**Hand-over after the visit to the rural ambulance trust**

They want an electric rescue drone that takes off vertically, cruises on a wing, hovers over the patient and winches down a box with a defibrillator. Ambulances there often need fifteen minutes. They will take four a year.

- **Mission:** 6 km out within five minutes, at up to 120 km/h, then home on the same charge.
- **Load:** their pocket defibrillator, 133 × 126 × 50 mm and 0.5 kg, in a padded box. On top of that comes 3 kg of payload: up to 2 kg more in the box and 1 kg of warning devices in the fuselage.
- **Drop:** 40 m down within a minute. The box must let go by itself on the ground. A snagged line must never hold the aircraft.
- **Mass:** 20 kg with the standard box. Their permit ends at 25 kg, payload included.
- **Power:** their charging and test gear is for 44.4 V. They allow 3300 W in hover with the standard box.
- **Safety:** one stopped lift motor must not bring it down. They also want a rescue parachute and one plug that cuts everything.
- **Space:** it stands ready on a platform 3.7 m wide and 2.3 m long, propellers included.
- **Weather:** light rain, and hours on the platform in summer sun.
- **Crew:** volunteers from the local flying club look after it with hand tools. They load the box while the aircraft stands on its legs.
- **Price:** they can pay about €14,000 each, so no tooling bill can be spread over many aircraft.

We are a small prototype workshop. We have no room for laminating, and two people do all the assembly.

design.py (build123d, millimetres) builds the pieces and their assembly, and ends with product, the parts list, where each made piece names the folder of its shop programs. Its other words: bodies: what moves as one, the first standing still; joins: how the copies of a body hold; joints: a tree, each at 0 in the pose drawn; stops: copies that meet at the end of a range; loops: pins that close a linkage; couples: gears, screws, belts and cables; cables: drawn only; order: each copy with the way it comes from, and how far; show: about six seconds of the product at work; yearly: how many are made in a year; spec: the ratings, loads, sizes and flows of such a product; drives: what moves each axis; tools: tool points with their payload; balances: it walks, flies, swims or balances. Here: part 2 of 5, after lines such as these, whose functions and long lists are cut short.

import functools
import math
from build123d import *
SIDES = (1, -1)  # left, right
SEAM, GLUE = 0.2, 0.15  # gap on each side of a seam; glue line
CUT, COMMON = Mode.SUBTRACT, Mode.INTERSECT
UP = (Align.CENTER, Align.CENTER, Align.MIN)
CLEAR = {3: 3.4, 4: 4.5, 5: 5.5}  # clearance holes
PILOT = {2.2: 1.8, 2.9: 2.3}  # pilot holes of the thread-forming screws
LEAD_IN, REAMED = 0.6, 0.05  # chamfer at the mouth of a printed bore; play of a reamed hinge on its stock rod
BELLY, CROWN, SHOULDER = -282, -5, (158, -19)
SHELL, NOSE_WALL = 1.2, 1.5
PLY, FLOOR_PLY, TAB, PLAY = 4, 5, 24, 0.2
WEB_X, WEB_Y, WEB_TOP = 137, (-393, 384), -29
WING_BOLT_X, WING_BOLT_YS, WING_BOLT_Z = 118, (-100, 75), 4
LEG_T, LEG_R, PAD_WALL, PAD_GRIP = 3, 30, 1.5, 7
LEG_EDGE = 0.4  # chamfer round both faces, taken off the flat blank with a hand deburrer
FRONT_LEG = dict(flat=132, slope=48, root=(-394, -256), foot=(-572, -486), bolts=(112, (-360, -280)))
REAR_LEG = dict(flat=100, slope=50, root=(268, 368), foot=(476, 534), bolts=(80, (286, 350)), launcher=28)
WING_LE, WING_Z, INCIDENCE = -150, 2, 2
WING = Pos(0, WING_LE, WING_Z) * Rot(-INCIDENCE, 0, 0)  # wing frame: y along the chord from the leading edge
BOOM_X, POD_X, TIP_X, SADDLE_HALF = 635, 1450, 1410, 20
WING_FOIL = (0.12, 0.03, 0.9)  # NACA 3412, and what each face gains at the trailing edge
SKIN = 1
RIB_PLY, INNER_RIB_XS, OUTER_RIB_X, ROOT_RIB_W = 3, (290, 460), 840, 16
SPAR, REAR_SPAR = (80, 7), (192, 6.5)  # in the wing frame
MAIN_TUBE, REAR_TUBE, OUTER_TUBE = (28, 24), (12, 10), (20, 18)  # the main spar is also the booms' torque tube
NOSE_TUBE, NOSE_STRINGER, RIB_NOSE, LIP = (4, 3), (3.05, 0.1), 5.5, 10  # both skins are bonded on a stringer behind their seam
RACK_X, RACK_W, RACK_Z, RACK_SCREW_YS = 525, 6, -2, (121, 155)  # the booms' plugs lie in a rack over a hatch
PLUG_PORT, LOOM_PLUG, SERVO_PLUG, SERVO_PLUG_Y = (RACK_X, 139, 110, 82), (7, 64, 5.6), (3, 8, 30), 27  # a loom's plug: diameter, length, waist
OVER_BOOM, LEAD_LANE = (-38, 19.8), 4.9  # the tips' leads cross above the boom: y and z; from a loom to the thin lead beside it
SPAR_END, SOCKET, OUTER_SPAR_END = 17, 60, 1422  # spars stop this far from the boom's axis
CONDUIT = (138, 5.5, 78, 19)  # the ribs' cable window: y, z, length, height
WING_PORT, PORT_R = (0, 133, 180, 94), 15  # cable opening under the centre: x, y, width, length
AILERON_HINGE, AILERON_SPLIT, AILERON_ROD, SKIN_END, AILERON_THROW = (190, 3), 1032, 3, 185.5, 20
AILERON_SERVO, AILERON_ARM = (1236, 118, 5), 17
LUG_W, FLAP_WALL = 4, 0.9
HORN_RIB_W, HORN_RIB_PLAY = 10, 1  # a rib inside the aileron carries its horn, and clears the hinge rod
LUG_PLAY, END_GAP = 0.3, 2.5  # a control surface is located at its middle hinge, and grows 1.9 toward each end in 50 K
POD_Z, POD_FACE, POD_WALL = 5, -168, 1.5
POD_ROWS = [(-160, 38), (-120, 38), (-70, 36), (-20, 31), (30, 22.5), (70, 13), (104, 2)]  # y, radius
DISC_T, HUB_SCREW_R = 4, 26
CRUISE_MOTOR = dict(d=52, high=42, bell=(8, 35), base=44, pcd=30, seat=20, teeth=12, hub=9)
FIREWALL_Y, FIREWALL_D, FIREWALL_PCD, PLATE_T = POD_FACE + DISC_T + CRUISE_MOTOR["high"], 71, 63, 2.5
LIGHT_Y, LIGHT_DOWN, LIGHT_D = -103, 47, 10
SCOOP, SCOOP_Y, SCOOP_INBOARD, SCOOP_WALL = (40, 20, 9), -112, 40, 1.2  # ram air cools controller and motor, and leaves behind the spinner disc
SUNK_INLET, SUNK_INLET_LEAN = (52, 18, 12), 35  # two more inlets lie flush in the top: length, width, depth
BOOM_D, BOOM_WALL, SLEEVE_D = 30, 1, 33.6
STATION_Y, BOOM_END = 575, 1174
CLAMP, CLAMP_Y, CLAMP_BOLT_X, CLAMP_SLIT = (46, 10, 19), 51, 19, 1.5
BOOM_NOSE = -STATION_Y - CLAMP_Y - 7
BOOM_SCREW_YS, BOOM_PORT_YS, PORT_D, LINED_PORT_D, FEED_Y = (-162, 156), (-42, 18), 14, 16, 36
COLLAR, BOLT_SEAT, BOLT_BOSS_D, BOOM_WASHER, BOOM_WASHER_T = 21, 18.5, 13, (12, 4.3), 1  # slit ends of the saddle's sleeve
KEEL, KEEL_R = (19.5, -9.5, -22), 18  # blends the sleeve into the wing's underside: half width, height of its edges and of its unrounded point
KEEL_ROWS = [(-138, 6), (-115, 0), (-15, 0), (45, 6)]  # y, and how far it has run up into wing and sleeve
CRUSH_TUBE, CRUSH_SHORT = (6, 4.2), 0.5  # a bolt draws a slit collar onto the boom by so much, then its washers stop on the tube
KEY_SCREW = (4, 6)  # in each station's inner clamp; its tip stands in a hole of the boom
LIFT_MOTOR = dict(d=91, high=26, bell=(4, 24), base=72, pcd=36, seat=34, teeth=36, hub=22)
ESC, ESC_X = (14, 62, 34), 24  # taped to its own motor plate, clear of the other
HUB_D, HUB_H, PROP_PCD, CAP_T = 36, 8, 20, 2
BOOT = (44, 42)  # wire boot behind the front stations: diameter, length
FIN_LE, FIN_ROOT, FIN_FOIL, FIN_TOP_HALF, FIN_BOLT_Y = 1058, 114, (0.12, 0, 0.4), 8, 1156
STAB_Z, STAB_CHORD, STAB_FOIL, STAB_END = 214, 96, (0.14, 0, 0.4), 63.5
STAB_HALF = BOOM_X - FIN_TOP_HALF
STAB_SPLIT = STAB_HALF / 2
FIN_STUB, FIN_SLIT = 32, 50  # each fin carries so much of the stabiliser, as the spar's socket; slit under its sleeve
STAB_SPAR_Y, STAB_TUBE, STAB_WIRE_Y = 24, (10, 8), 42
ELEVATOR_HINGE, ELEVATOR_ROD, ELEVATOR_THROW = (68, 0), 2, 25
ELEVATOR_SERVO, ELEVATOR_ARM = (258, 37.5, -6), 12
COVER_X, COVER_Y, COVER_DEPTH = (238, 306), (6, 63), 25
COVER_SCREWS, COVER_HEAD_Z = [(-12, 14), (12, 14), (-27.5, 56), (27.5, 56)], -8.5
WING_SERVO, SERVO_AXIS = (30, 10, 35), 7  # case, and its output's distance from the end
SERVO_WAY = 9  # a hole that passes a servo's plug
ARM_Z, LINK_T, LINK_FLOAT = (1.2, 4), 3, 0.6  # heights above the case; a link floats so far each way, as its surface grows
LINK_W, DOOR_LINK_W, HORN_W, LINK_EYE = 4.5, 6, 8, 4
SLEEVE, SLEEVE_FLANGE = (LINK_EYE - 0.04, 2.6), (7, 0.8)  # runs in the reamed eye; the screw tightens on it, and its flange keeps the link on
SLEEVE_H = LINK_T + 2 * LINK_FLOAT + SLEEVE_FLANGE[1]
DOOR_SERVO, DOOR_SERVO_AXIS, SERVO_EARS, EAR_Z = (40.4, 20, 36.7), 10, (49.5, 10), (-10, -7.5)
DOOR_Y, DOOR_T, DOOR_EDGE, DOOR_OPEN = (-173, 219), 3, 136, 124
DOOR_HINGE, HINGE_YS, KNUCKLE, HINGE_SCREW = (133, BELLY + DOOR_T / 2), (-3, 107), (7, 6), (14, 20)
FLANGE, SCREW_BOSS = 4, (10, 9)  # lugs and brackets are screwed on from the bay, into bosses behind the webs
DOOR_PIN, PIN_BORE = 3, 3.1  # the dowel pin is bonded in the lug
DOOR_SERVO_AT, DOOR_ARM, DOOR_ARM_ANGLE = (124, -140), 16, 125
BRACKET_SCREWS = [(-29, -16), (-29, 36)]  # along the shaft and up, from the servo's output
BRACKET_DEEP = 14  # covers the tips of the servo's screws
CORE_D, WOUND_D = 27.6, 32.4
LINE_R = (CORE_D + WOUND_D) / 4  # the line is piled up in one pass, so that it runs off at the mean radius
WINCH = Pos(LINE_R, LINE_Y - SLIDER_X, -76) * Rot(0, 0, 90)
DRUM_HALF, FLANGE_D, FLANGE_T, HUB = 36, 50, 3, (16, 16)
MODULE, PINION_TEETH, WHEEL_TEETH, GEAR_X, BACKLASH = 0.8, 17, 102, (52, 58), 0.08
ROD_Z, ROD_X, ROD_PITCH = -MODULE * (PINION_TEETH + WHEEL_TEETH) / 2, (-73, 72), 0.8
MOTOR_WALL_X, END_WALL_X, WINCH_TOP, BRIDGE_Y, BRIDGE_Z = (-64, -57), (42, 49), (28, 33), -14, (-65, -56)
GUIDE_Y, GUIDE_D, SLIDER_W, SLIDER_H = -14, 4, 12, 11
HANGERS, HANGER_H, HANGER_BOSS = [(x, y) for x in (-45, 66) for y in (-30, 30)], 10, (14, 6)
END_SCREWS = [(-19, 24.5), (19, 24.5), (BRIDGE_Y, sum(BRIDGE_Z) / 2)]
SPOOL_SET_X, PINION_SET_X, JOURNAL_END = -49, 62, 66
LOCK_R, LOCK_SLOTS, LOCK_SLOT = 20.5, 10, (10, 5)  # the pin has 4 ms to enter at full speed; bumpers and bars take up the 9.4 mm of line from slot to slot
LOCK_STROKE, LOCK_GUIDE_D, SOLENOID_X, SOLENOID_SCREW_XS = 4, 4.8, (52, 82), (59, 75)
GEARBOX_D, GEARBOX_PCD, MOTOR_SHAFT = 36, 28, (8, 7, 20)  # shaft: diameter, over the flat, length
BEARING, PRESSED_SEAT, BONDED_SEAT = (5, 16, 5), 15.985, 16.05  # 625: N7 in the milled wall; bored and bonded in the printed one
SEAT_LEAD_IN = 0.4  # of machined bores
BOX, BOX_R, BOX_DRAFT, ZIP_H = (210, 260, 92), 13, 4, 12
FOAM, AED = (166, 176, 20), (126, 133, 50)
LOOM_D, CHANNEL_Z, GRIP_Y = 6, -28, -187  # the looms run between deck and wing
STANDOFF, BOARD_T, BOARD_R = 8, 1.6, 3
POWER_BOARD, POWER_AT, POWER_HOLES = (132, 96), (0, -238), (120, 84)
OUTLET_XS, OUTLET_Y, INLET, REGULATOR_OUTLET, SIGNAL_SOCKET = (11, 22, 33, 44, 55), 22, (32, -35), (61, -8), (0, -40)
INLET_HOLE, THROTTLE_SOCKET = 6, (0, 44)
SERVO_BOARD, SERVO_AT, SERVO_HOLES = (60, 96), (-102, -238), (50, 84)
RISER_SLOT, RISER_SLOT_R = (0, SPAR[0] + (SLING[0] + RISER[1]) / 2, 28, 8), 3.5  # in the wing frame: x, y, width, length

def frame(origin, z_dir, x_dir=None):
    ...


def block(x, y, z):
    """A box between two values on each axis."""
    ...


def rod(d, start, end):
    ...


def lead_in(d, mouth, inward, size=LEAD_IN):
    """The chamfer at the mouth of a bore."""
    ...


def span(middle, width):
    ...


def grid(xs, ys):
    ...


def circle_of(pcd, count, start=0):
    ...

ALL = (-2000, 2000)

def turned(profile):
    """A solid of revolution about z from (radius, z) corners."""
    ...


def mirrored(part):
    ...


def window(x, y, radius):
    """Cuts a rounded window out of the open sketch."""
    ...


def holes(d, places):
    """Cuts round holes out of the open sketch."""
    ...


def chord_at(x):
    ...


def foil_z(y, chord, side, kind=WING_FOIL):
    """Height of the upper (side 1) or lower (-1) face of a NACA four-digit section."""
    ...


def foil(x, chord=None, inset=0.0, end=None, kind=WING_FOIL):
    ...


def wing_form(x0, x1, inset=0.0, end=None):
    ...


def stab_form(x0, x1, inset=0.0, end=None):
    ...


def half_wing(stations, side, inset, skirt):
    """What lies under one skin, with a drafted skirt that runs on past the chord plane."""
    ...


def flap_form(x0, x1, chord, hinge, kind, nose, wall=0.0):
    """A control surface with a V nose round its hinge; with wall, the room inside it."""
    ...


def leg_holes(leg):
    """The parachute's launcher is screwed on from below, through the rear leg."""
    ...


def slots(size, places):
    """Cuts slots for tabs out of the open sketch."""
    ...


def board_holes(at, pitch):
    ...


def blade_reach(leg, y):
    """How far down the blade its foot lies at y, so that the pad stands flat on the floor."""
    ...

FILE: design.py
def blade_plane(leg):
    """The underside of the left blade: x down the blade from the end of the bend, y aft."""
    slope = math.radians(leg["slope"])
    knee = (leg["flat"] + LEG_R * math.sin(slope), 0, BELLY - LEG_T - LEG_R * (1 - math.cos(slope)))
    return Plane(knee, x_dir=(math.cos(slope), 0, -math.sin(slope)), z_dir=(math.sin(slope), 0, math.cos(slope)))


def blade_outline(leg):
    (y0, y1), (f0, f1) = leg["root"], leg["foot"]
    return [(0, y0), (blade_reach(leg, f0), f0), (blade_reach(leg, f1), f1), (0, y1)]


def leg_blade(leg):
    """Lies flat, with its root on the y axis."""
    with BuildPart() as blade:
        with BuildSketch():
            Polygon(*blade_outline(leg), align=None)
        extrude(amount=LEG_T)
        chamfer(blade.edges().filter_by(Plane.XY).sort_by(Axis.X)[2:], LEG_EDGE)  # all round but for the root
    return blade.part


def leg_bow(leg):
    with BuildPart() as bow:
        add(block((0, leg["flat"]), leg["root"], (BELLY - LEG_T, BELLY)))
        chamfer(bow.edges().filter_by(Axis.X), LEG_EDGE)
        revolve(bow.faces().sort_by(Axis.X)[-1], Axis((leg["flat"], 0, BELLY - LEG_T - LEG_R), (0, 1, 0)), leg["slope"])
        add(blade_plane(leg).location * leg_blade(leg))
        mirror(about=Plane.YZ)
        with Locations(*[(x, y, BELLY) for x, y in leg_holes(leg)]):
            Cylinder(CLEAR[5] / 2, 4 * LEG_T, mode=CUT)
    return bow.part


def make_front_leg():
    return leg_bow(FRONT_LEG)


def make_rear_leg():
    return leg_bow(REAR_LEG)


def pad_place(leg, side):
    """The middle of a foot's edge: y along it, x out of the blade."""
    a, b = (blade_plane(leg).from_local_coords((*p, LEG_T / 2)) for p in blade_outline(leg)[1:3])
    mirror_x = lambda v: Vector(side * v.X, v.Y, v.Z)
    normal = blade_plane(leg).z_dir
    return frame(mirror_x((a + b) / 2), mirror_x(normal), mirror_x((b - a).cross(normal)))


def foot_pad(leg):
    with BuildPart() as pad:
        add(block((-PAD_GRIP, PAD_WALL), span(0, leg["foot"][1] - leg["foot"][0] + 4), span(0, LEG_T + 2 * PAD_WALL)))
        add(block((-PAD_GRIP, 0), ALL, span(0, LEG_T)), mode=CUT)
    return pad.part


# ================================================================ belly doors
HORN = (DOOR_ARM * math.cos(math.radians(DOOR_ARM_ANGLE)), DOOR_ARM * math.sin(math.radians(DOOR_ARM_ANGLE)))


def make_door():
    """The left one; the right is the same panel turned over."""
    with BuildPart() as door:
        with BuildSketch():
            with Locations(((DOOR_EDGE + 0.4) / 2, sum(DOOR_Y) / 2)):
                RectangleRounded(DOOR_EDGE - 0.4, DOOR_Y[1] - DOOR_Y[0], 2)
            for y in HINGE_YS:
                window(span(DOOR_HINGE[0] + 4, 18), span(y, 15), 1.5)
        extrude(amount=DOOR_T)
    return door.part


def make_door_arm():
    """Its origin lies on the hinge axis."""
    d, w = KNUCKLE
    with BuildPart() as arm:
        add(block((-25, -6), span(0, 24), (DOOR_T / 2, DOOR_T / 2 + 2.4)))
        with BuildSketch(Plane.XZ):
            Circle(d / 2)
            with Locations(HORN):
                Circle(d / 2)
            Polygon((2.8, 2), (-3, 0), (-4.5, DOOR_T / 2 + 0.5), (-24, DOOR_T / 2 + 0.5), (-24, 4), (HORN[0] - 1.5, HORN[1] + 3), (HORN[0] + 2.8, HORN[1] + 2), align=None)
        extrude(amount=w / 2, both=True)
        add(rod(d, (HORN[0], 0, HORN[1]), (HORN[0], w / 2 + ARM_Z[1], HORN[1])))
        add(rod(DOOR_PIN + REAMED, (0, -w, 0), (0, w, 0)), mode=CUT)
        add(rod(PILOT[2.2], (HORN[0], -w, HORN[1]), (HORN[0], 2 * w, HORN[1])), mode=CUT)
    return arm.part


def make_door_lug():
    """Its origin lies on the hinge axis."""
    (d, w), (pitch, high), wall = KNUCKLE, HINGE_SCREW, WEB_X - DOOR_HINGE[0]
    with BuildPart() as lug:
        with BuildSketch(Plane.XZ):
            Circle(d / 2)
            Polygon((-d / 2, 0), (d / 2, 0), (wall, 4), (wall, high), (-d / 2, high), align=None)
        extrude(amount=w / 2 + 3.3, both=True)
        add(block(ALL, span(0, w + 0.6), (-d, high - 5)), mode=CUT)
        add(block((-d / 2, wall), span(0, w + 6.6), span(high, 10)))
        add(block((wall - FLANGE, wall), span(0, 2 * pitch + 10), span(high, 10)))
        add(rod(PIN_BORE, (0, -2 * w, 0), (0, 2 * w, 0)), mode=CUT)
        for y in (-pitch, pitch):
            add(rod(CLEAR[3], (-d, y, high), (d, y, high)), mode=CUT)
    return lug.part


SERVO_MIDDLE = DOOR_SERVO[0] / 2 - DOOR_SERVO_AXIS
EAR_HOLES = grid(span(SERVO_MIDDLE, SERVO_EARS[0]), span(0, SERVO_EARS[1]))


def make_servo_bracket():
    """In the door servo's frame: x up, y toward the web, z along the shaft."""
    wall, length = WEB_X - DOOR_SERVO_AT[0], SERVO_EARS[0] + 12
    with BuildPart() as bracket:
        add(block(span(SERVO_MIDDLE, length), (-wall, wall), (EAR_Z[0] - BRACKET_DEEP, EAR_Z[0])))
        add(block(span(SERVO_MIDDLE, length), (wall - FLANGE, wall), (BRACKET_SCREWS[0][0] - 5, EAR_Z[0])))
        add(block(span(SERVO_MIDDLE, DOOR_SERVO[0] + 0.6), span(0, DOOR_SERVO[1] + 0.6), ALL), mode=CUT)
        for x, y in EAR_HOLES:
            add(rod(PILOT[2.9], (x, y, 0), (x, y, EAR_Z[0] - BRACKET_DEEP)), mode=CUT)
        for z, x in BRACKET_SCREWS:
            add(rod(CLEAR[3], (x, 0, z), (x, wall, z)), mode=CUT)
    return bracket.part


# ================================================================ wing
INNER_X, OUTER_X = (SADDLE_HALF - BOOM_X, 0, BOOM_X - SADDLE_HALF), (BOOM_X + SADDLE_HALF, TIP_X)
WING_BOLTS = [WING.inverse() * Pos(x, y, WING_BOLT_Z) for x, y in grid((WING_BOLT_X, -WING_BOLT_X), WING_BOLT_YS)]
BOLT_ACCESS = 12
SERVO_YS = (AILERON_SERVO[1] - SERVO_AXIS, AILERON_SERVO[1] - SERVO_AXIS + WING_SERVO[0])
SERVO_PORT = (AILERON_SERVO[0] - 14.5, sum(SERVO_YS) / 2, 43, 50)  # the aileron servo comes out through it: x, y, width, length
PORT_SCREWS, PORT_HEAD_Z = grid([AILERON_SERVO[0] - WING_SERVO[2] / 2], (SERVO_YS[0] - 4.5, SERVO_YS[1] + 4.5)), -2.5
WEB_T, BOND = 2, 0.18
RIB_END = SKIN_END - 0.5 - WEB_T


def skin(stations, side, end=400):
    with BuildPart() as piece:
        add(half_wing(stations, side, 0, 2))
        add(block((stations[0] + SEAM, stations[-1] - SEAM), (-10, end), (side * GLUE / 2, side * 50)), mode=COMMON)
        add(half_wing(stations, side, SKIN, 3), mode=CUT)
    return piece.part


def make_upper_centre_skin():
    with BuildPart() as piece:
        add(skin(INNER_X, 1))
        with Locations(*WING_BOLTS):
            Cylinder(BOLT_ACCESS / 2, 60, mode=CUT)
        with BuildSketch():
            with Locations(RISER_SLOT[:2]):
                RectangleRounded(*RISER_SLOT[2:], RISER_SLOT_R)
        extrude(amount=40, mode=CUT)
    return piece.part


@functools.cache
def make_left_inner_skin():
    """The underside from the middle to the boom."""
    with BuildPart() as piece:
        add(skin(INNER_X[1:], -1))
        with Locations(*WING_BOLTS):
            Cylinder(CLEAR[5] / 2, 60, mode=CUT)
        with BuildSketch():
            with Locations(WING_PORT[:2]):
                RectangleRounded(*WING_PORT[2:], PORT_R)
            with Locations(PLUG_PORT[:2]):
                RectangleRounded(*PLUG_PORT[2:], PORT_R)
        extrude(amount=-20, mode=CUT)
    return piece.part


def make_right_inner_skin():
    return mirrored(make_left_inner_skin())


@functools.cache
def make_left_upper_skin():
    return skin(OUTER_X, 1, SKIN_END)


def make_right_upper_skin():
    return mirrored(make_left_upper_skin())


@functools.cache
def make_left_lower_skin():
    with BuildPart() as piece:
        add(skin(OUTER_X, -1, SKIN_END))
        with BuildSketch():
            with Locations(SERVO_PORT[:2]):
                RectangleRounded(*SERVO_PORT[2:], 4)
        extrude(amount=-20, mode=CUT)
    return piece.part


def make_right_lower_skin():
    return mirrored(make_left_lower_skin())


def rib(x, thick, end, tubes, conduit=CONDUIT):
    """Sketched in the wing's y and z, to the chord at its outer face."""
    with BuildPart() as piece:
        with BuildSketch():
            add(Plane.YZ.to_local_coords(Face(foil(0, chord_at(x + thick / 2), SKIN + BOND, end))))
            for tube, place in tubes:
                holes(tube[0] + 0.3, [place])
            with Locations(conduit[:2]):
                SlotOverall(*conduit[2:], mode=CUT)
            Rectangle(2 * RIB_NOSE, 40, mode=CUT)
        extrude(amount=thick)
    return piece.part


def rib_place(x, thick):
    return WING * Plane.YZ.offset(x - thick / 2).location


CENTRE_TUBES, OUTER_TUBES = [(MAIN_TUBE, SPAR), (REAR_TUBE, REAR_SPAR)], [(OUTER_TUBE, SPAR)]
OUTER_CONDUIT = (146, 5, 48, 11)


def make_inner_rib():
    return rib(INNER_RIB_XS[0], RIB_PLY, 280, CENTRE_TUBES)


def make_middle_rib():
    return rib(INNER_RIB_XS[1], RIB_PLY, 272, CENTRE_TUBES)


def make_outer_rib():
    return rib(OUTER_RIB_X, RIB_PLY, RIB_END, OUTER_TUBES, (*CONDUIT[:2], 60, 16))


def make_root_rib():
    """In the wing frame, about x = 0."""
    with BuildPart() as piece:
        add(Plane.YZ.offset(-ROOT_RIB_W / 2) * rib(WING_BOLT_X, ROOT_RIB_W, 262, CENTRE_TUBES))
        add(rod(16, (-ROOT_RIB_W, 26, 4.5), (ROOT_RIB_W, 26, 4.5)), mode=CUT)
        with Locations(*[Pos(-WING_BOLT_X, 0, 0) * at for at in WING_BOLTS[:2]]):
            Cylinder(CLEAR[5] / 2, 60, mode=CUT)
            Cylinder(BOLT_ACCESS / 2 - 0.5, 30, align=UP, mode=CUT)
    return piece.part


def hinge_lug(xs, start, hinge, high, pin):
    with BuildPart() as lug:
        add(block(xs, (start, hinge[0]), span(hinge[1], high)))
        add(rod(high, (xs[0], *hinge), (xs[1], *hinge)))
        add(rod(pin + REAMED, (xs[0], *hinge), (xs[1], *hinge)), mode=CUT)
    return lug.part


def spar_hub(x0, x1, d=46):
    """Widens a printed rib or socket where the spar leaves little of it."""
    return (wing_form(x0, x1, SKIN + BOND + 0.3, RIB_END) & spanwise(d, SPAR, x0 - 1, x1 + 1)) - spanwise(OUTER_TUBE[0] + 0.3, SPAR, x0 - 1, x1 + 1)


def make_hinge_rib():
    """In the wing frame, about x = 0."""
    with BuildPart() as piece:
        add(Plane.YZ.offset(-LUG_W / 2) * rib(AILERON_SPLIT, LUG_W, RIB_END, OUTER_TUBES, OUTER_CONDUIT))
        add(hinge_lug(span(0, LUG_W), RIB_END - 2, AILERON_HINGE, 6.4, AILERON_ROD))
        add(Pos(-AILERON_SPLIT, 0, 0) * spar_hub(*span(AILERON_SPLIT, 3 * LUG_W)))
    return piece.part


@functools.cache
def make_left_servo_rib():
    x, y, z = AILERON_SERVO
    ys, back, zs = SERVO_YS, x - WING_SERVO[2], span(z, WING_SERVO[1])
    with BuildPart() as piece:
        add(Plane.YZ.offset(back - 3) * rib(back, 3, RIB_END, OUTER_TUBES, (157, 4.5, 22, 10)))
        add(spar_hub(back - 12, back - 1))
        add(block((back - 1, x - 2), (ys[0] - 2.4, ys[1] + 2.4), (zs[0], zs[1] + 2)))
        with Locations(*PORT_SCREWS):
            Cylinder(3.5, zs[1], align=UP)
            Cylinder(PILOT[2.2] / 2, zs[1], align=UP, mode=CUT)
        add(block((back, x), (ys[0] - 0.3, ys[1] + 0.3), zs), mode=CUT)
        add(rod(SERVO_WAY, (back - 5, ys[1] - 6, z), (back, ys[1] - 6, z)), mode=CUT)
    return piece.part


def make_right_servo_rib():
    return mirrored(make_left_servo_rib())


@functools.cache
def make_left_servo_hatch():
    """Lies flush in the lower skin; its bar holds the servo up in the rib."""
    x, y, _ = AILERON_SERVO
    with BuildPart() as hatch:
        with BuildSketch():
            with Locations(SERVO_PORT[:2]):
                RectangleRounded(SERVO_PORT[2] - 2.4, SERVO_PORT[3] - 1, 4)
            window((x, x + 20), span(y, 24), 2)  # for the servo's arm
        extrude(amount=-20)
        add(wing_form(x - 60, x + 20), mode=COMMON)
        add(wing_form(x - 60, x + 20, 1.6, RIB_END) - block(span(PORT_SCREWS[0][0], 9), ALL, ALL), mode=CUT)
        for place in PORT_SCREWS:
            add(rod(2.5, (*place, 0), (*place, -20)), mode=CUT)
            add(rod(4.8, (*place, PORT_HEAD_Z), (*place, -20)), mode=CUT)
    return hatch.part


def make_right_servo_hatch():
    return mirrored(make_left_servo_hatch())


LANE_Z = 2.8  # the looms' height in the ribs' windows
RACK_HEAD_Z, RACK_PITCH = RACK_Z - 2.2, LOOM_PLUG[0] + 0.2


def make_plug_rack():
    """In the wing frame, about x = 0: a short rib with slots from below for the plugs of one boom, which the hatch shuts in."""
    grips = [(y, LOOM_PLUG[2], (RACK_PITCH + LOOM_PLUG[2]) / 2 + PLAY) for y in BOOM_PORT_YS] + [(SERVO_PLUG_Y, SERVO_PLUG[0], SERVO_PLUG[1] / 2)]
    with BuildPart() as rack:
        add(Plane.YZ.offset(-RACK_W / 2) * rib(RACK_X, RACK_W, REAR_SPAR[0] + 12, CENTRE_TUBES, (*CONDUIT[:2], 20, 10)))
        add(block(ALL, (0, SPAR[0] - 22), ALL), mode=CUT)
        add(block(ALL, span(PLUG_PORT[1], PLUG_PORT[3]), (-20, RACK_Z)), mode=CUT)
        for y, wide, high in grips:
            add(WING.inverse() * block(ALL, span(y, wide + 0.4), (-20, LANE_Z + high)), mode=CUT)
        for y in RACK_SCREW_YS:
            add(rod(PILOT[2.2], (0, y, RACK_Z), (0, y, RACK_Z + 9)), mode=CUT)
    return rack.part


@functools.cache
def make_left_plug_hatch():
    """Lies flush in the lower skin, beside the saddle."""
    x, y, wide, long = PLUG_PORT
    with BuildPart() as inside:
        add(wing_form(*span(x, wide + 4), 1.4, 250))
        with Locations(*grid([x], RACK_SCREW_YS)):
            Cylinder(4.5, 40, mode=CUT)
    with BuildPart() as hatch:
        with BuildSketch(Plane.XY.offset(RACK_Z)):
            with Locations((x, y)):
                RectangleRounded(wide - 1, long - 1, PORT_R - 0.5)
        extrude(amount=-20)
        add(inside.part, mode=CUT)
        for at_x, at_y in grid(span(x, 20), BOOM_PORT_YS):  # pads under the looms' plugs
            add(WING.inverse() * block(span(at_x, 3), span(at_y, 6), (-20, LANE_Z - RACK_PITCH)))
        add(wing_form(*span(x, wide + 2)), mode=COMMON)
        for at_y in RACK_SCREW_YS:
            add(rod(2.5, (x, at_y, 0), (x, at_y, -20)), mode=CUT)
            add(rod(4.8, (x, at_y, RACK_HEAD_Z), (x, at_y, -20)), mode=CUT)
    return hatch.part


def make_right_plug_hatch():
    return mirrored(make_left_plug_hatch())


CLOSING_X = (OUTER_X[0] + 1, TIP_X - 1)


def make_closing_web():
    """Shuts the outer panel in front of the aileron; sketched in the wing's x and z."""
    edge = lambda x, side: (x, foil_z(RIB_END + WEB_T, chord_at(x), side) - side * (SKIN + BOND))
    with BuildPart() as web:
        with BuildSketch():
            xs = (CLOSING_X[0], AILERON_SPLIT, CLOSING_X[1])
            with BuildLine():
                lower, upper = (ThreePointArc(*[edge(x, side) for x in xs]) for side in (-1, 1))
                Line(lower @ 0, upper @ 0)
                Line(lower @ 1, upper @ 1)
            make_face()
            slots((LUG_W + 0.2, 6.6), [(AILERON_SPLIT, AILERON_HINGE[1])])
        extrude(amount=WEB_T)
    return web.part


def lip(x0, x1, end):
    """A rim that the skins are bonded on."""
    return wing_form(x0, x1, SKIN + BOND, end) - wing_form(x0 - 1, x1 + 1, SKIN + BOND + 1.4, end - 1.5)


def spanwise(d, place, x0, x1):
    return rod(d, (x0, *place), (x1, *place))


def boom_seat(x, ends, bolts):
    """Adds the cross bolts' bosses to the open part's sleeve, and bores it for boom and crush tubes."""
    for y in bolts:
        add(spanwise(BOLT_BOSS_D, (y, 0), *span(x, 2 * BOLT_SEAT)))
        add(spanwise(CRUSH_TUBE[0] + 0.1, (y, 0), *span(x, 2 * BOLT_SEAT)), mode=CUT)
    add(rod(BOOM_D + 0.3, (x, ends[0], 0), (x, ends[1], 0)), mode=CUT)
    for y, way in zip(ends, SIDES):
        add(lead_in(BOOM_D + 0.3, (x, y, 0), (0, way, 0)), mode=CUT)


def saddle_keel():
    """In the aircraft frame: it carries the wing's bending under the boom, from one spar to the other."""
    half, edge, tip = KEEL
    with BuildPart() as keel:
        for y, rise in KEEL_ROWS:
            with BuildSketch(Plane.XZ.offset(-y)) as section:
                with Locations((BOOM_X, rise)):
                    Polygon((-half, edge), (0, tip), (half, edge), align=None)
                fillet(section.vertices().sort_by(Axis.Y)[0], KEEL_R)
        loft(ruled=True)
    return keel.part


@functools.cache
def make_left_saddle():
    """In the aircraft frame: the boom runs through it, and the spars of centre and outer panel plug into it. The bolts cross the boom in its neutral plane."""
    inner, outer = BOOM_X - SADDLE_HALF, BOOM_X + SADDLE_HALF
    ends = (WING_LE - COLLAR, WING_LE + chord_at(BOOM_X) + COLLAR)
    sockets = [(MAIN_TUBE[0], 3, SPAR, BOOM_X - SPAR_END - SOCKET, 1), (REAR_TUBE[0], 4, REAR_SPAR, inner - 25, 1), (OUTER_TUBE[0], 7, SPAR, BOOM_X + SPAR_END + SOCKET + 20, -1)]
    with BuildPart() as rib_part:
        add(wing_form(inner, outer))
        add(WING.inverse() * saddle_keel())
        add(lip(inner - LIP, inner + 1, 250))
        add(lip(outer - 1, outer + LIP, RIB_END - 0.5))
        for d, walls, place, mouth, way in sockets:
            add(spanwise(d + walls, place, *sorted((mouth, BOOM_X - way * (SADDLE_HALF - 1)))))
        add(spar_hub(inner - 30, inner + 1, 42))
        add(spar_hub(outer - 1, outer + 40, 42))
        for d, walls, place, mouth, way in sockets:
            add(spanwise(d + 0.2, place, *sorted((mouth - way, BOOM_X - way * SPAR_END))), mode=CUT)
            add(lead_in(d + 0.2, (mouth, *place), (way, 0, 0)), mode=CUT)
        add(spanwise(AILERON_ROD + 0.2, AILERON_HINGE, BOOM_X + SPAR_END - 1, outer + 1), mode=CUT)
    with BuildPart() as saddle:
        add(WING * rib_part.part)
        add(rod(SLEEVE_D, (BOOM_X, ends[0], 0), (BOOM_X, ends[1], 0)))
        boom_seat(BOOM_X, ends, BOOM_SCREW_YS)
        for y in ends:
            add(block(span(BOOM_X, CLAMP_SLIT), span(y, 2 * COLLAR + 16), ALL), mode=CUT)
        for y in BOOM_PORT_YS:
            add(spanwise(PORT_D, (y, 0), inner - 1, BOOM_X), mode=CUT)
        for d, aside in ((LOOM_D + 0.5, 0), (4.4, -LEAD_LANE), (4.4, LEAD_LANE)):
            add(spanwise(d, (OVER_BOOM[0] + aside, OVER_BOOM[1]), inner - 1, outer + 1), mode=CUT)
        for xs in ((inner - LIP - 1, inner), (outer, outer + LIP + 1)):
            add(block(xs, span(OVER_BOOM[0], 16), (BOOM_D / 2, 40)), mode=CUT)
    return saddle.part


def make_right_saddle():
    return mirrored(make_left_saddle())


def flap(x0, x1, notch, chord, hinge, kind, pin, horn=None, lug=LUG_W, horn_rib=False):
    """Half of an aileron or elevator; notch is the end that clears the middle hinge, horn its x range and length."""
    nose = pin / 2 + 1.7
    with BuildPart() as room:
        add(flap_form(x0 + 7, x1 - 7, chord, hinge, kind, nose, FLAP_WALL))
        if horn_rib:
            rib_xs = span(sum(horn[0]) / 2, HORN_RIB_W)
            add(block(rib_xs, ALL, ALL), mode=CUT)
            add(spanwise(pin + HORN_RIB_PLAY, hinge, *rib_xs))
    with BuildPart() as piece:
        add(flap_form(x0, x1, chord, hinge, kind, nose))
        add(room.part, mode=CUT)
        add(block(span(notch, lug + 2 * LUG_PLAY), (0, hinge[0] + nose + 1), ALL), mode=CUT)
        add(spanwise(pin + REAMED, hinge, x0, x1), mode=CUT)
        add(spanwise(4, (hinge[0] + nose + 3.6, hinge[1] - 0.4 * bool(kind[1])), x0, x1), mode=CUT)  # powder escape
        if horn:
            xs, arm = horn
            root = foil_z(hinge[0] + 8, chord(xs[0]), -1, kind)
            with BuildSketch(Plane.YZ.offset(min(xs))):
                with Locations((hinge[0], hinge[1] - arm)):
                    Circle(2.6)
                Polygon((hinge[0] - 2.4, hinge[1] - arm + 0.7), (hinge[0] + 1.7, hinge[1] - arm - 1.8), (hinge[0] + 15, root + 1), (hinge[0] + 0.5, root + 0.2), align=None)
                holes(PILOT[2.2], [(hinge[0], hinge[1] - arm)])
            extrude(amount=abs(xs[1] - xs[0]))
    return piece.part


@functools.cache
def make_left_inner_aileron():
    return flap(OUTER_X[0] + END_GAP, AILERON_SPLIT, AILERON_SPLIT, chord_at, AILERON_HINGE, WING_FOIL, AILERON_ROD)


def make_right_inner_aileron():
    return mirrored(make_left_inner_aileron())


@functools.cache
def make_left_outer_aileron():
    horn = ((AILERON_SERVO[0] + ARM_Z[1] - HORN_W, AILERON_SERVO[0] + ARM_Z[1]), AILERON_ARM)
    return flap(AILERON_SPLIT, TIP_X - END_GAP, AILERON_SPLIT, chord_at, AILERON_HINGE, WING_FOIL, AILERON_ROD, horn, horn_rib=True)


def make_right_outer_aileron():
    return mirrored(make_left_outer_aileron())


def link(length, wide=LINK_W):
    with BuildPart() as piece:
        with BuildSketch():
            with Locations((length / 2, 0)):
                Rectangle(length, wide)
            with Locations((0, 0), (length, 0)):
                Circle(LINK_EYE)
            holes(LINK_EYE, [(0, 0), (length, 0)])
        extrude(amount=LINK_T)
    return piece.part


def make_link_sleeve():
    """The flange's outer face lies on z = 0."""
    with BuildPart() as sleeve:
        add(tube(SLEEVE, -SLEEVE_H, 0))
        add(tube((SLEEVE_FLANGE[0], SLEEVE[1]), -SLEEVE_FLANGE[1], 0))
    return sleeve.part


def make_aileron_link():
    return link(math.dist(AILERON_SERVO[1:], AILERON_HINGE))


def make_elevator_link():
    return link(math.dist(ELEVATOR_SERVO[1:], ELEVATOR_HINGE))


def make_door_link():
    return link(math.dist(DOOR_SERVO_AT, DOOR_HINGE), DOOR_LINK_W)


# ================================================================ tip pods
def pod_form(wall=0.0):
    rows = [(y - bool(wall) * (k == 0), r - wall) for k, (y, r) in enumerate(POD_ROWS[:-1] if wall else POD_ROWS)]
    with BuildPart() as form:
        with BuildSketch():
            with BuildLine():
                side = Spline([(r, y) for y, r in rows])
                Polyline(side @ 1, (0, rows[-1][0]), (0, rows[0][0]), side @ 0)
            make_face()
        revolve(axis=Axis.Y)
    return Pos(POD_X, 0, POD_Z) * form.part


def light_place(side):
    out = Vector(side * math.cos(math.radians(LIGHT_DOWN)), 0, -math.sin(math.radians(LIGHT_DOWN)))
    return frame(Vector(side * POD_X, LIGHT_Y, POD_Z) + out * (POD_ROWS[1][1] - 1), out)


def scoop(wall=0.0):
    """A hood under the pod, open to the front; with wall, the way through it."""
    (long, wide, high), lean = SCOOP, math.radians(SCOOP_INBOARD)
    out = Vector(-math.sin(lean), 0, -math.cos(lean))
    with BuildPart() as hood:
        with BuildSketch(Plane.XZ):
            Polygon((-wall, -5 - wall), (-wall, high - wall), (long / 4, high - wall), (long - 2 * wall, -5 - wall), align=None)
        extrude(amount=wide / 2 - wall, both=True)
    return frame(Vector(POD_X, SCOOP_Y, POD_Z) + out * POD_ROWS[1][1], out, (0, 1, 0)) * hood.part


def sunk_inlet(side, wall=0.0):
    """A ramp that widens as it sinks into the pod's top; with wall, the trough round it."""
    (long, wide, deep), lean = SUNK_INLET, math.radians(side * SUNK_INLET_LEAN)
    out = Vector(math.sin(lean), 0, math.cos(lean))
    with BuildPart() as ramp:
        for x, w, d in ((-wall, wide / 3, 0.4), (long - wall / 2, wide, deep)):
            with BuildSketch(Plane.YZ.offset(x)):
                with Locations((0, -d - wall)):
                    Rectangle(w + 2 * wall, d + wall + 2, align=(Align.CENTER, Align.MIN))
        loft(ruled=True)
    return frame(Vector(POD_X, SCOOP_Y, POD_Z) + out * POD_ROWS[1][1], out, (0, 1, 0)) * ramp.part


POD_ESC_Y, POD_WIRE = -76, (150, 4.5)
FIREWALL_HOLES = circle_of(FIREWALL_PCD, 4, 0)

@functools.cache
def make_left_pod():
    """In the aircraft frame, with the stub of wing that the outer panel is bonded on."""
    back = FIREWALL_Y + PLATE_T
    with BuildPart() as stub:
        add(wing_form(TIP_X, POD_X - 2))
        add(lip(TIP_X - LIP, TIP_X + 1, RIB_END - 0.5))
        add(spanwise(OUTER_TUBE[0] + 3, SPAR, TIP_X - 25, TIP_X + 1))
    with BuildPart() as room:
        add(pod_form(POD_WALL))
        for x, z in FIREWALL_HOLES:
            add(rod(11.5, (POD_X + x, back, POD_Z + z), (POD_X + x, back + 10, POD_Z + z)), mode=CUT)
        add(WING * spanwise(OUTER_TUBE[0] + 4, SPAR, TIP_X, OUTER_SPAR_END + 2), mode=CUT)
        for side in SIDES:  # rails for the controller
            add(block(span(POD_X, 5), span(POD_ESC_Y + 5, 40), (POD_Z + side * (ESC[2] / 2 + 0.1), POD_Z + side * 50)), mode=CUT)
        add([sunk_inlet(side, SCOOP_WALL) for side in SIDES], mode=CUT)
        with Locations(light_place(1)):
            Cylinder(LIGHT_D / 2 + 2.5, 12, mode=CUT)
    with BuildPart() as pod:
        add(pod_form())
        add(WING * stub.part)
        add(scoop())
        add(room.part, mode=CUT)
        add(scoop(SCOOP_WALL), mode=CUT)
        add([sunk_inlet(side) for side in SIDES], mode=CUT)
        add(WING * spanwise(OUTER_TUBE[0] + 0.2, SPAR, 0, OUTER_SPAR_END), mode=CUT)
        add(WING * lead_in(OUTER_TUBE[0] + 0.2, (TIP_X - 25, *SPAR), (1, 0, 0)), mode=CUT)
        add(WING * spanwise(AILERON_ROD + 0.2, AILERON_HINGE, TIP_X - 1, TIP_X + 8), mode=CUT)
        add(WING * spanwise(11, POD_WIRE, TIP_X - 1, POD_X - 15), mode=CUT)
        for x, z in FIREWALL_HOLES:
            add(rod(4, (POD_X + x, back, POD_Z + z), (POD_X + x, back + 7, POD_Z + z)), mode=CUT)
        with Locations(light_place(1)):
            Cylinder(LIGHT_D / 2 + 0.1, 14, mode=CUT)
            Cylinder(LIGHT_D / 2 + 1.4, 4, align=UP, mode=CUT)
    return pod.part


def make_right_pod():
    return mirrored(make_left_pod())


def make_firewall():
    with BuildPart() as wall:
        with BuildSketch():
            Circle(FIREWALL_D / 2)
            holes(CLEAR[3], FIREWALL_HOLES)
            holes(CLEAR[4], circle_of(CRUISE_MOTOR["pcd"], 4, 0))
            holes(13, [(0, 0)])  # shaft end
            holes(17, circle_of(48, 4, 45))  # cooling air and leads
        extrude(amount=PLATE_T)
    return wall.part


STUD_D, STUD_FLAT, HUB_SCREWS = 6, 5.2, circle_of(2 * HUB_SCREW_R, 2)
BALANCE_SCREWS = circle_of(2 * HUB_SCREW_R, 2, 90)  # across the hub; washers under them balance the rotor
DISC_THREADS = HUB_SCREWS + BALANCE_SCREWS


def make_spinner_disc():
    with BuildPart() as disc:
        with BuildSketch() as hole:
            Circle(STUD_D / 2 + 0.1)
            with Locations((STUD_FLAT - STUD_D / 2 + 0.1, 0)):
                Rectangle(STUD_D, STUD_D, align=(Align.MIN, Align.CENTER), mode=CUT)
        extrude(amount=DISC_T)
        shaft_hole = disc.part
        Cylinder(POD_ROWS[0][1], DISC_T, align=UP)
        add(shaft_hole, mode=CUT)
        with Locations(*DISC_THREADS):
            Cylinder(1.5, 3 * DISC_T, mode=CUT)  # M3
    return disc.part


# ================================================================ booms and lift stations
# along the boom, direction, diameter, through both walls
CABLE_PORTS = ([(y, (1, 0, 0), LINED_PORT_D, True) for y in (FEED_Y - STATION_Y, STATION_Y - FEED_Y)]
               + [(y, (-1, 0, 0), LINED_PORT_D, False) for y in BOOM_PORT_YS] + [(FIN_LE + STAB_WIRE_Y, (0, 0, 1), LINED_PORT_D, False)])
KEY_YS = span(0, 2 * (STATION_Y - CLAMP_Y))
BOOM_HOLES = (CABLE_PORTS + [(y, (1, 0, 0), CRUSH_TUBE[0] + 0.1, True) for y in (*BOOM_SCREW_YS, FIN_BOLT_Y)]
              + [(y, (0, 0, 1), KEY_SCREW[0] + 0.1, False) for y in KEY_YS])


def boom(side):
    with BuildPart() as tube:
        with BuildSketch(Plane.XZ.offset(-BOOM_END)):
            Circle(BOOM_D / 2)
            Circle(BOOM_D / 2 - BOOM_WALL, mode=CUT)
        extrude(amount=BOOM_END - BOOM_NOSE)
        for y, (wx, _, wz), d, through in BOOM_HOLES:
            way = Vector(side * wx, 0, wz) * BOOM_D
            add(rod(d, Vector(0, y, 0) - way * through, Vector(0, y, 0) + way), mode=CUT)
    return tube.part


def make_left_boom():
    return boom(1)


def make_right_boom():
    return boom(-1)


CLAMP_R, CLAMP_BORE = 1, BOOM_D + 0.05


def make_tube_clamp():
    """Slit on one side, so that the bolt there draws it onto the boom; z runs along the boom."""
    wide, long, high = CLAMP
    with BuildPart() as clamp:
        with BuildSketch():
            RectangleRounded(wide, 2 * high, CLAMP_R)
            Circle(CLAMP_BORE / 2, mode=CUT)
            Rectangle(wide, CLAMP_SLIT, align=(Align.MIN, Align.CENTER), mode=CUT)
        extrude(amount=long / 2, both=True)
        for x in (-CLAMP_BOLT_X, CLAMP_BOLT_X):
            add(rod(CLEAR[3], (x, -high, 0), (x, high, 0)), mode=CUT)
        add(rod(KEY_SCREW[0], (0, 0, 0), (0, high, 0)), mode=CUT)  # M4
        for way in SIDES:
            add(lead_in(CLAMP_BORE, (0, 0, -way * long / 2), (0, 0, way), SEAT_LEAD_IN), mode=CUT)
    return clamp.part


CLAMP_BOLTS = grid((-CLAMP_BOLT_X, CLAMP_BOLT_X), (-CLAMP_Y, CLAMP_Y))
MOTOR_HOLES = circle_of(LIFT_MOTOR["pcd"], 4, 45)
LEAD_HOLE = (9, 31)


def make_motor_plate():
    end, waist = CLAMP_Y + CLAMP[1] / 2, ESC_X + ESC[0] / 2 + 1
    with BuildPart() as plate:
        with BuildSketch() as outline:
            half = [(CLAMP[0] / 2 + 1, -end), (waist, -ESC[1] / 2), (waist, ESC[1] / 2), (CLAMP[0] / 2 + 1, end)]
            Polygon(*half, *[(-x, -y) for x, y in half], align=None)
            fillet(outline.vertices(), 4)
            holes(CLEAR[3], CLAMP_BOLTS)
            holes(CLEAR[4], MOTOR_HOLES)
            holes(18, [(0, 0)])
            for side in SIDES:
                window((-16, 16), span(side * LEAD_HOLE[1], 18), 6)  # the motor's leads
        extrude(amount=PLATE_T)
    return plate.part


def make_wire_boot():
    return turned([(BOOM_D / 2 + 0.1, BOOT[1]), (BOOM_D / 2 + 1.1, BOOT[1]), (BOOT[0] / 2, 4), (BOOT[0] / 2, 0), (BOOT[0] / 2 - 1.2, 0),
                   (BOOT[0] / 2 - 1.2, 4), (BOOM_D / 2 + 0.1, BOOT[1] - 10)])


PROP_HOLES = circle_of(PROP_PCD, 4)


def make_propeller_cap():
    with BuildPart() as cap:
        with BuildSketch():
            Circle(15)
            holes(CLEAR[3], PROP_HOLES)
            holes(6, [(0, 0)])
        extrude(amount=CAP_T)
    return cap.part


# ================================================================ tail
@functools.cache
def make_left_fin():
    """Its origin lies on the boom's axis, under the leading edge; the stabiliser is on its -x side."""
    def blade(z0, z1, inset=0.0, end=None):
        chord = lambda z: FIN_ROOT + (STAB_CHORD - FIN_ROOT) * z / STAB_Z
        return Rot(0, -90, 0) * Solid.make_loft([foil(z, chord(z), inset, end, FIN_FOIL) for z in (z0, z1)], ruled=True)

    back, top, bolt, stub = BOOM_END - FIN_LE, Pos(0, 0, STAB_Z), FIN_BOLT_Y - FIN_LE, -FIN_TOP_HALF - FIN_STUB
    with BuildPart() as fin:
        add(rod(SLEEVE_D, (0, -8, 0), (0, back, 0)))
        add(blade(5, STAB_Z))
        add(top * stab_form(-FIN_TOP_HALF, FIN_TOP_HALF, inset=-0.3))
        add(top * stab_form(stub, 1 - FIN_TOP_HALF, end=STAB_END))
        add(blade(BOOM_D / 2 + 3, STAB_Z - 9, 1, 80), mode=CUT)
        boom_seat(0, (-8, back), [bolt])
        add(block(span(0, CLAMP_SLIT), (back - FIN_SLIT, back), (-BOOM_D, 0)), mode=CUT)
        add(top * spanwise(STAB_TUBE[0] + 0.2, (STAB_SPAR_Y, 0), stub, 5), mode=CUT)
        add(top * lead_in(STAB_TUBE[0] + 0.2, (stub, STAB_SPAR_Y, 0), (1, 0, 0)), mode=CUT)
        add(top * spanwise(ELEVATOR_ROD + 0.2, ELEVATOR_HINGE, -FIN_TOP_HALF, 0), mode=CUT)
        add(rod(SERVO_WAY, (0, STAB_WIRE_Y, 0), (0, STAB_WIRE_Y, BOOM_D)), mode=CUT)
        add(rod(SERVO_WAY - 0.3, (0, STAB_WIRE_Y, STAB_Z - 20), (0, STAB_WIRE_Y, STAB_Z + 3)), mode=CUT)
        add(top * spanwise(SERVO_WAY, (STAB_WIRE_Y, 0), stub, 0), mode=CUT)
    return fin.part


def make_right_fin():
    return mirrored(make_left_fin())


def stab_segment(x0, x1, pocket=None, arm_room=None):
    screws = [(sum(COVER_X) / 2 + x, y) for x, y in COVER_SCREWS]
    with BuildPart() as room:
        add(stab_form(x0 + 4, x1 - 4, FLAP_WALL, STAB_END - 1))
        if pocket:
            for room_for in (pocket, arm_room):
                add(block(*[(a - 1.2, b + 1.2) for a, b in room_for]), mode=CUT)
            with Locations(*screws):
                Cylinder(3.2, 20, mode=CUT)
    with BuildPart() as piece:
        add(stab_form(x0, x1, end=STAB_END))
        add(room.part, mode=CUT)
        add(hinge_lug((x0, x0 + LUG_W / 2), STAB_END - 1, ELEVATOR_HINGE, 5, ELEVATOR_ROD))
        add(spanwise(STAB_TUBE[0] + 0.2, (STAB_SPAR_Y, 0), x0, x1), mode=CUT)
        add(spanwise(SERVO_WAY, (STAB_WIRE_Y, 0), x0, x0 + 5), mode=CUT)
        add(spanwise(SERVO_WAY, (STAB_WIRE_Y, 0), x1 - 5, x1), mode=CUT)
        if pocket:
            add(block(*pocket), mode=CUT)
            add(block(*arm_room), mode=CUT)
            add(block(span(pocket[0][1], 4), span(STAB_WIRE_Y, SERVO_WAY), span(-2.5, 4)), mode=CUT)
            for place in screws:
                add(rod(PILOT[2.2], (*place, 2.5), (*place, -10)), mode=CUT)
    return piece.part


@functools.cache
def make_left_stabiliser():
    x, y, z = ELEVATOR_SERVO
    pocket = [(x - GLUE, x + WING_SERVO[2] + GLUE), (y - SERVO_AXIS - GLUE, y - SERVO_AXIS + WING_SERVO[0] + GLUE), (-20, z + WING_SERVO[1] / 2)]
    return stab_segment(0, STAB_SPLIT, pocket, [(x - ARM_Z[1] - 1, x), span(y, 12), pocket[2]])


def make_right_stabiliser():
    return mirrored(make_left_stabiliser())


def make_outer_stabiliser():
    return stab_segment(STAB_SPLIT, STAB_HALF - FIN_STUB)


ELEVATOR_SPLIT = STAB_SPLIT + LUG_W / 4


@functools.cache
def make_left_elevator():
    horn = ((ELEVATOR_SERVO[0] - ARM_Z[1], ELEVATOR_SERVO[0] - ARM_Z[1] + HORN_W), ELEVATOR_ARM)
    return flap(LUG_W / 2 + END_GAP, ELEVATOR_SPLIT, ELEVATOR_SPLIT, lambda x: STAB_CHORD, ELEVATOR_HINGE, STAB_FOIL, ELEVATOR_ROD, horn, LUG_W / 2)


def make_right_elevator():
    return mirrored(make_left_elevator())


def make_outer_elevator():
    return flap(ELEVATOR_SPLIT, STAB_HALF - END_GAP, ELEVATOR_SPLIT, lambda x: STAB_CHORD, ELEVATOR_HINGE, STAB_FOIL, ELEVATOR_ROD, lug=LUG_W / 2)


def make_servo_cover():
    """A blister under the stabiliser, open at the back for the link; its two ribs clamp the servo in its pocket. About x = 0 in the stabiliser's frame."""
    def blister(wall):
        rows = [(COVER_Y[0], 0.45, 0.25), (COVER_Y[0] + 8, 0.8, 0.62), (COVER_Y[0] + 18, 0.97, 0.93), (COVER_Y[0] + 32, 1, 1), (COVER_Y[1] + wall, 0.96, 0.93)]
        sections = []
        for k, (y, wide, deep) in enumerate(rows):
            with BuildSketch(Plane.XZ.offset(-y - 2 * wall * (k == 0))) as section:
                RectangleRounded((COVER_X[1] - COVER_X[0]) * wide - 2 * wall, 2 * (COVER_DEPTH * deep - wall), 5 * deep + 2 - wall)
            sections.append(section.sketch.face().outer_wire())
        return Solid.make_loft(sections)

    with BuildPart() as room:
        add(blister(2))
        with Locations(*COVER_SCREWS):
            Cylinder(3.7, 60, mode=CUT)
        for x in (-10, 10):
            add(block(span(x, 2), (0, COVER_Y[1] - 4), (-40, ELEVATOR_SERVO[2] - WING_SERVO[1] / 2)), mode=CUT)
    with BuildPart() as cover:
        add(blister(0))
        add(room.part, mode=CUT)
        add(block(ALL, ALL, (-1, 50)), mode=CUT)
        add(stab_form(-50, 50, inset=-0.03), mode=CUT)
        for place in COVER_SCREWS:
            add(rod(2.5, (*place, 0), (*place, -30)), mode=CUT)
            add(rod(4.8, (*place, COVER_HEAD_Z), (*place, -30)), mode=CUT)
    return cover.part


# ================================================================ winch
def gear_outline(teeth, turn=0.0):
    """An involute spur gear with a tooth on +x, turned by so many degrees."""
    pitch, base = MODULE * teeth / 2, MODULE * teeth / 2 * math.cos(math.radians(20))
    root, tip = pitch - 1.25 * MODULE, pitch + MODULE
    involute = lambda r: math.sqrt(max((r / base) ** 2 - 1, 0)) - math.acos(min(base / r, 1))
    half = lambda r: (math.pi * MODULE / 2 - BACKLASH) / (2 * pitch) + involute(pitch) - involute(r)
    point = lambda r, angle: Vector(r * math.cos(angle), r * math.sin(angle))
    edges, step = [], 2 * math.pi / teeth
    for k in range(teeth):
        middle = math.radians(turn) + k * step
        rise, fall = ([point(r, middle + way * half(r)) for r in (root, pitch, tip)] for way in (-1, 1))
        edges += [Edge.make_three_point_arc(*rise), Edge.make_line(rise[2], fall[2]), Edge.make_three_point_arc(*fall[::-1]),
                  Edge.make_line(fall[0], point(root, middle + step - half(root)))]
    return Face(Wire(edges))


def along_x(y=0, z=0):
    """Lays a piece that is built along z along the winch's x, its own x pointing up."""
    return WINCH * frame((0, y, z), (1, 0, 0), (0, 0, 1))


JOURNAL_D, SEAT_X = BEARING[0], END_WALL_X[1] - BEARING[2]
FLANGE_X = DRUM_HALF + FLANGE_T
SPOOL_BORE_END = MOTOR_WALL_X[0] + MOTOR_SHAFT[2] + 2
SPOOL_PROFILE = [(0, -FLANGE_X - HUB[1]), (HUB[0] / 2, -FLANGE_X - HUB[1]), (HUB[0] / 2, -FLANGE_X), (FLANGE_D / 2, -FLANGE_X), (FLANGE_D / 2, -DRUM_HALF),
                 (CORE_D / 2, -DRUM_HALF), (CORE_D / 2, DRUM_HALF), (FLANGE_D / 2, DRUM_HALF), (FLANGE_D / 2, FLANGE_X), (4, FLANGE_X), (4, SEAT_X),
                 (JOURNAL_D / 2, SEAT_X), (JOURNAL_D / 2, JOURNAL_END - 0.4), (JOURNAL_D / 2 - 0.4, JOURNAL_END), (0, JOURNAL_END)]


def make_spool():
    with BuildPart() as spool:
        add(turned(SPOOL_PROFILE))
        add(rod(MOTOR_SHAFT[0] + 0.02, (0, 0, -99), (0, 0, SPOOL_BORE_END)), mode=CUT)
        add(rod(4, (0, 0, SPOOL_SET_X), (HUB[0], 0, SPOOL_SET_X)), mode=CUT)  # M4, on the motor shaft's flat
        with BuildSketch(Plane.XY.offset(DRUM_HALF)):
            with PolarLocations(LOCK_R, LOCK_SLOTS):
                SlotOverall(*LOCK_SLOT, rotation=90)
        extrude(amount=FLANGE_T, mode=CUT)
    return spool.part


PINION_HUB, WHEEL_HUB = 11, 16
WHEEL_END, WHEEL_HOLES, WHEEL_HOLE_D = GEAR_X[1] + 4, circle_of(46, 6), 16


def make_pinion():
    with BuildPart() as pinion:
        add(rod(8, (0, 0, END_WALL_X[1]), (0, 0, GEAR_X[0])))
        add(rod(PINION_HUB, (0, 0, GEAR_X[1]), (0, 0, JOURNAL_END)))
        extrude(Pos(0, 0, GEAR_X[0] - 1) * gear_outline(PINION_TEETH), amount=GEAR_X[1] - GEAR_X[0] + 2, dir=(0, 0, 1))
        Cylinder(JOURNAL_D / 2 + 0.01, 200, mode=CUT)
        add(rod(3, (0, 0, PINION_SET_X), (PINION_HUB, 0, PINION_SET_X)), mode=CUT)  # M3
    return pinion.part


def make_gear_wheel():
    with BuildPart() as wheel:
        add(rod(8, (0, 0, END_WALL_X[1]), (0, 0, GEAR_X[0])))
        add(rod(WHEEL_HUB, (0, 0, GEAR_X[1]), (0, 0, WHEEL_END)))
        extrude(Pos(0, 0, GEAR_X[0]) * gear_outline(WHEEL_TEETH), amount=GEAR_X[1] - GEAR_X[0], dir=(0, 0, 1))
        Cylinder(2.5, 200, mode=CUT)  # M5
        with Locations(*WHEEL_HOLES):
            Cylinder(WHEEL_HOLE_D / 2, 200, mode=CUT)
    return wheel.part


WALL_WINDOW = ((-15, 15), (-35, -23), 5)


def winch_wall(xs, seat):
    """Both walls have this outline, and seats for the lead screw's bearing and the guide rod."""
    outer, inner = (xs[0], xs[1]) if xs[0] < 0 else (xs[1], xs[0])
    way = math.copysign(1, inner - outer)
    with BuildPart() as wall:
        with BuildSketch(Plane.YZ.offset(xs[0])) as outline:
            Polygon((-23, WINCH_TOP[0]), (-23, BRIDGE_Z[0]), (23, BRIDGE_Z[0]), (23, WINCH_TOP[0]), align=None)
            fillet(outline.vertices().sort_by(Axis.Y)[:2], 3)
            holes(12, [(0, ROD_Z)])
            window(*WALL_WINDOW)
        extrude(amount=xs[1] - xs[0])
        add(spanwise(seat, (0, ROD_Z), outer, outer + way * BEARING[2]), mode=CUT)
        add(lead_in(seat, (outer, 0, ROD_Z), (way, 0, 0), SEAT_LEAD_IN), mode=CUT)
        add(spanwise(GUIDE_D + 0.1, (GUIDE_Y, ROD_Z), inner, inner - way * 5), mode=CUT)
    return wall.part


GEARBOX_HOLES = circle_of(GEARBOX_PCD, 4, 45)
FAIRLEAD_D, BRIDGE_W = 8, 10


def make_winch_frame():
    with BuildPart() as piece:
        add(winch_wall(MOTOR_WALL_X, BONDED_SEAT))
        with BuildSketch(Plane.XY.offset(WINCH_TOP[0])):
            with Locations(((MOTOR_WALL_X[0] + SOLENOID_X[1] + 2) / 2, 0)):
                Rectangle(SOLENOID_X[1] + 2 - MOTOR_WALL_X[0], 46)
            with Locations(*[(x, 0) for x, y in HANGERS[::2]]):
                Rectangle(12, 2 * HANGERS[1][1])
            window((-54, 34), (-12, 12), 8)
            holes(CLEAR[3], grid(SOLENOID_SCREW_XS, [0]))
        extrude(amount=WINCH_TOP[1] - WINCH_TOP[0])
        for x, y in HANGERS:
            add(rod(12, (x, y, WINCH_TOP[1] - HANGER_H), (x, y, WINCH_TOP[1])))
            add(rod(CLEAR[4], (x, y, 0), (x, y, WINCH_TOP[1])), mode=CUT)
        for x in SOLENOID_SCREW_XS:
            add(rod(6.5, (x, 0, WINCH_TOP[1] - 2), (x, 0, WINCH_TOP[1])), mode=CUT)
        for y, z in END_SCREWS[:2]:
            add(block((END_WALL_X[0] - 12, END_WALL_X[0]), span(y, 8), (z - 3.5, WINCH_TOP[0])))
        add(block((MOTOR_WALL_X[1], END_WALL_X[0]), span(BRIDGE_Y, BRIDGE_W), BRIDGE_Z))
        add(spanwise(22.3, (0, 0), *MOTOR_WALL_X), mode=CUT)  # the gearbox's centring boss
        for place in GEARBOX_HOLES:
            add(spanwise(CLEAR[3], place, *MOTOR_WALL_X), mode=CUT)
        for place in END_SCREWS:
            add(spanwise(PILOT[2.9], place, END_WALL_X[0] - 11, END_WALL_X[0]), mode=CUT)
    return piece.part


END_SCREW_HOLE = 3.6  # wide, so that the wall is set in line with the motor


def make_winch_end_wall():
    """Milled, since it sets the gears' centre distance."""
    with BuildPart() as wall:
        add(winch_wall(END_WALL_X, PRESSED_SEAT))
        add(spanwise(12, (0, 0), *END_WALL_X), mode=CUT)
        add(spanwise(PRESSED_SEAT, (0, 0), SEAT_X, END_WALL_X[1]), mode=CUT)
        add(lead_in(PRESSED_SEAT, (END_WALL_X[1], 0, 0), (-1, 0, 0), SEAT_LEAD_IN), mode=CUT)
        add(spanwise(LOCK_GUIDE_D, (0, LOCK_R), *END_WALL_X), mode=CUT)
        add(spanwise(GUIDE_D + 0.1, (GUIDE_Y, ROD_Z), *END_WALL_X), mode=CUT)
        for place in END_SCREWS:
            add(spanwise(END_SCREW_HOLE, place, *END_WALL_X), mode=CUT)
    return wall.part


def make_line_slider():
    """About the lead screw, which runs along x."""
    with BuildPart() as slider:
        with BuildSketch(Plane.YZ):
            with Locations(((GUIDE_Y + LINE_R) / 2, 0)):
                RectangleRounded(LINE_R - GUIDE_Y + 13, SLIDER_H, 1.5)
            holes(6, [(0, 0)])  # for the brass nut
            holes(GUIDE_D + 0.2, [(GUIDE_Y, 0)])
        extrude(amount=SLIDER_W / 2, both=True)
        with Locations((0, LINE_R, 0)):
            Cylinder(FAIRLEAD_D / 2 + 0.05, SLIDER_H, mode=CUT)
    return slider.part


# ================================================================ delivery box
def box_form(wall=0.0, skirt=0.0):
    with BuildPart() as form:
        grow = 2 * skirt * math.tan(math.radians(BOX_DRAFT))
        with BuildSketch(Plane.XY.offset(-skirt)):
            RectangleRounded(BOX[0] - 2 * wall + grow, BOX[1] - 2 * wall + grow, BOX_R + 6 - wall + grow / 2)
        extrude(amount=BOX[2] / 2 - wall + skirt, taper=BOX_DRAFT)
        fillet(form.edges().group_by(Axis.Z)[-1], BOX_R - 3 - wall)
    return form.part


def make_box_shell():
    with BuildPart() as shell:
        add(box_form())
        add(box_form(SHELL, 1), mode=CUT)
        add(block(ALL, ALL, (-1, 1)), mode=CUT)
    return shell.part


def make_foam_pad():
    with BuildPart() as pad:
        with BuildSketch():
            RectangleRounded(*FOAM[:2], 12)
            with Locations(*grid((-32, 32), (-34, 34))):
                RectangleRounded(40, 44, 8, mode=CUT)
        extrude(amount=FOAM[2])
    return pad.part


def make_foam_cradle():
    with BuildPart() as cradle:
        with BuildSketch():
            RectangleRounded(*FOAM[:2], 12)
            RectangleRounded(*AED[:2], 10, mode=CUT)
        extrude(amount=FOAM[2])
    return cradle.part


# ================================================================ boards
def bare_board(size, pitch):
    with BuildPart() as board:
        with BuildSketch():
            RectangleRounded(*size, BOARD_R)
            holes(3.2, board_holes((0, 0), pitch))
        extrude(amount=BOARD_T)
    return board.part


def make_power_board():
    with BuildPart() as board:
        add(bare_board(POWER_BOARD, POWER_HOLES))
        with Locations(*grid((-INLET[0], INLET[0]), INLET[1:])):
            Cylinder(INLET_HOLE / 2, 3 * BOARD_T, mode=CUT)  # for the packs' leads
    return board.part


def make_servo_board():
    return bare_board(SERVO_BOARD, SERVO_HOLES)


# ================================================================ bought units
def outrunner_base(motor):
    """The mounting face lies on z = 0."""
    with BuildPart() as base:
        (low, high), r, hub = motor["bell"], motor["base"] / 2, motor["hub"]
        add(turned([(0, 0), (r, 0), (r + 3, low - 0.6), (hub, low - 0.6), (hub, high - 6), (4.05, high - 6), (4.05, 2), (0, 2)]))
        with Locations(*circle_of(motor["pcd"], 4, 45)):
            Cylinder(2, 14, mode=CUT)  # M4
    return base.part


def outrunner_windings(motor):
    (low, high), hub, tip = motor["bell"], motor["hub"], motor["d"] / 2 - 3.5
    with BuildPart() as windings:
        with BuildSketch(Plane.XY.offset(low + 1)):
            Circle(max(tip - 13, hub + 4))
            with PolarLocations((tip + hub) / 2, motor["teeth"]):
                Rectangle(tip - hub - 0.6, 3.4 * tip / motor["teeth"])
            Circle(hub, mode=CUT)
        extrude(amount=high - low - 6)
    return windings.part
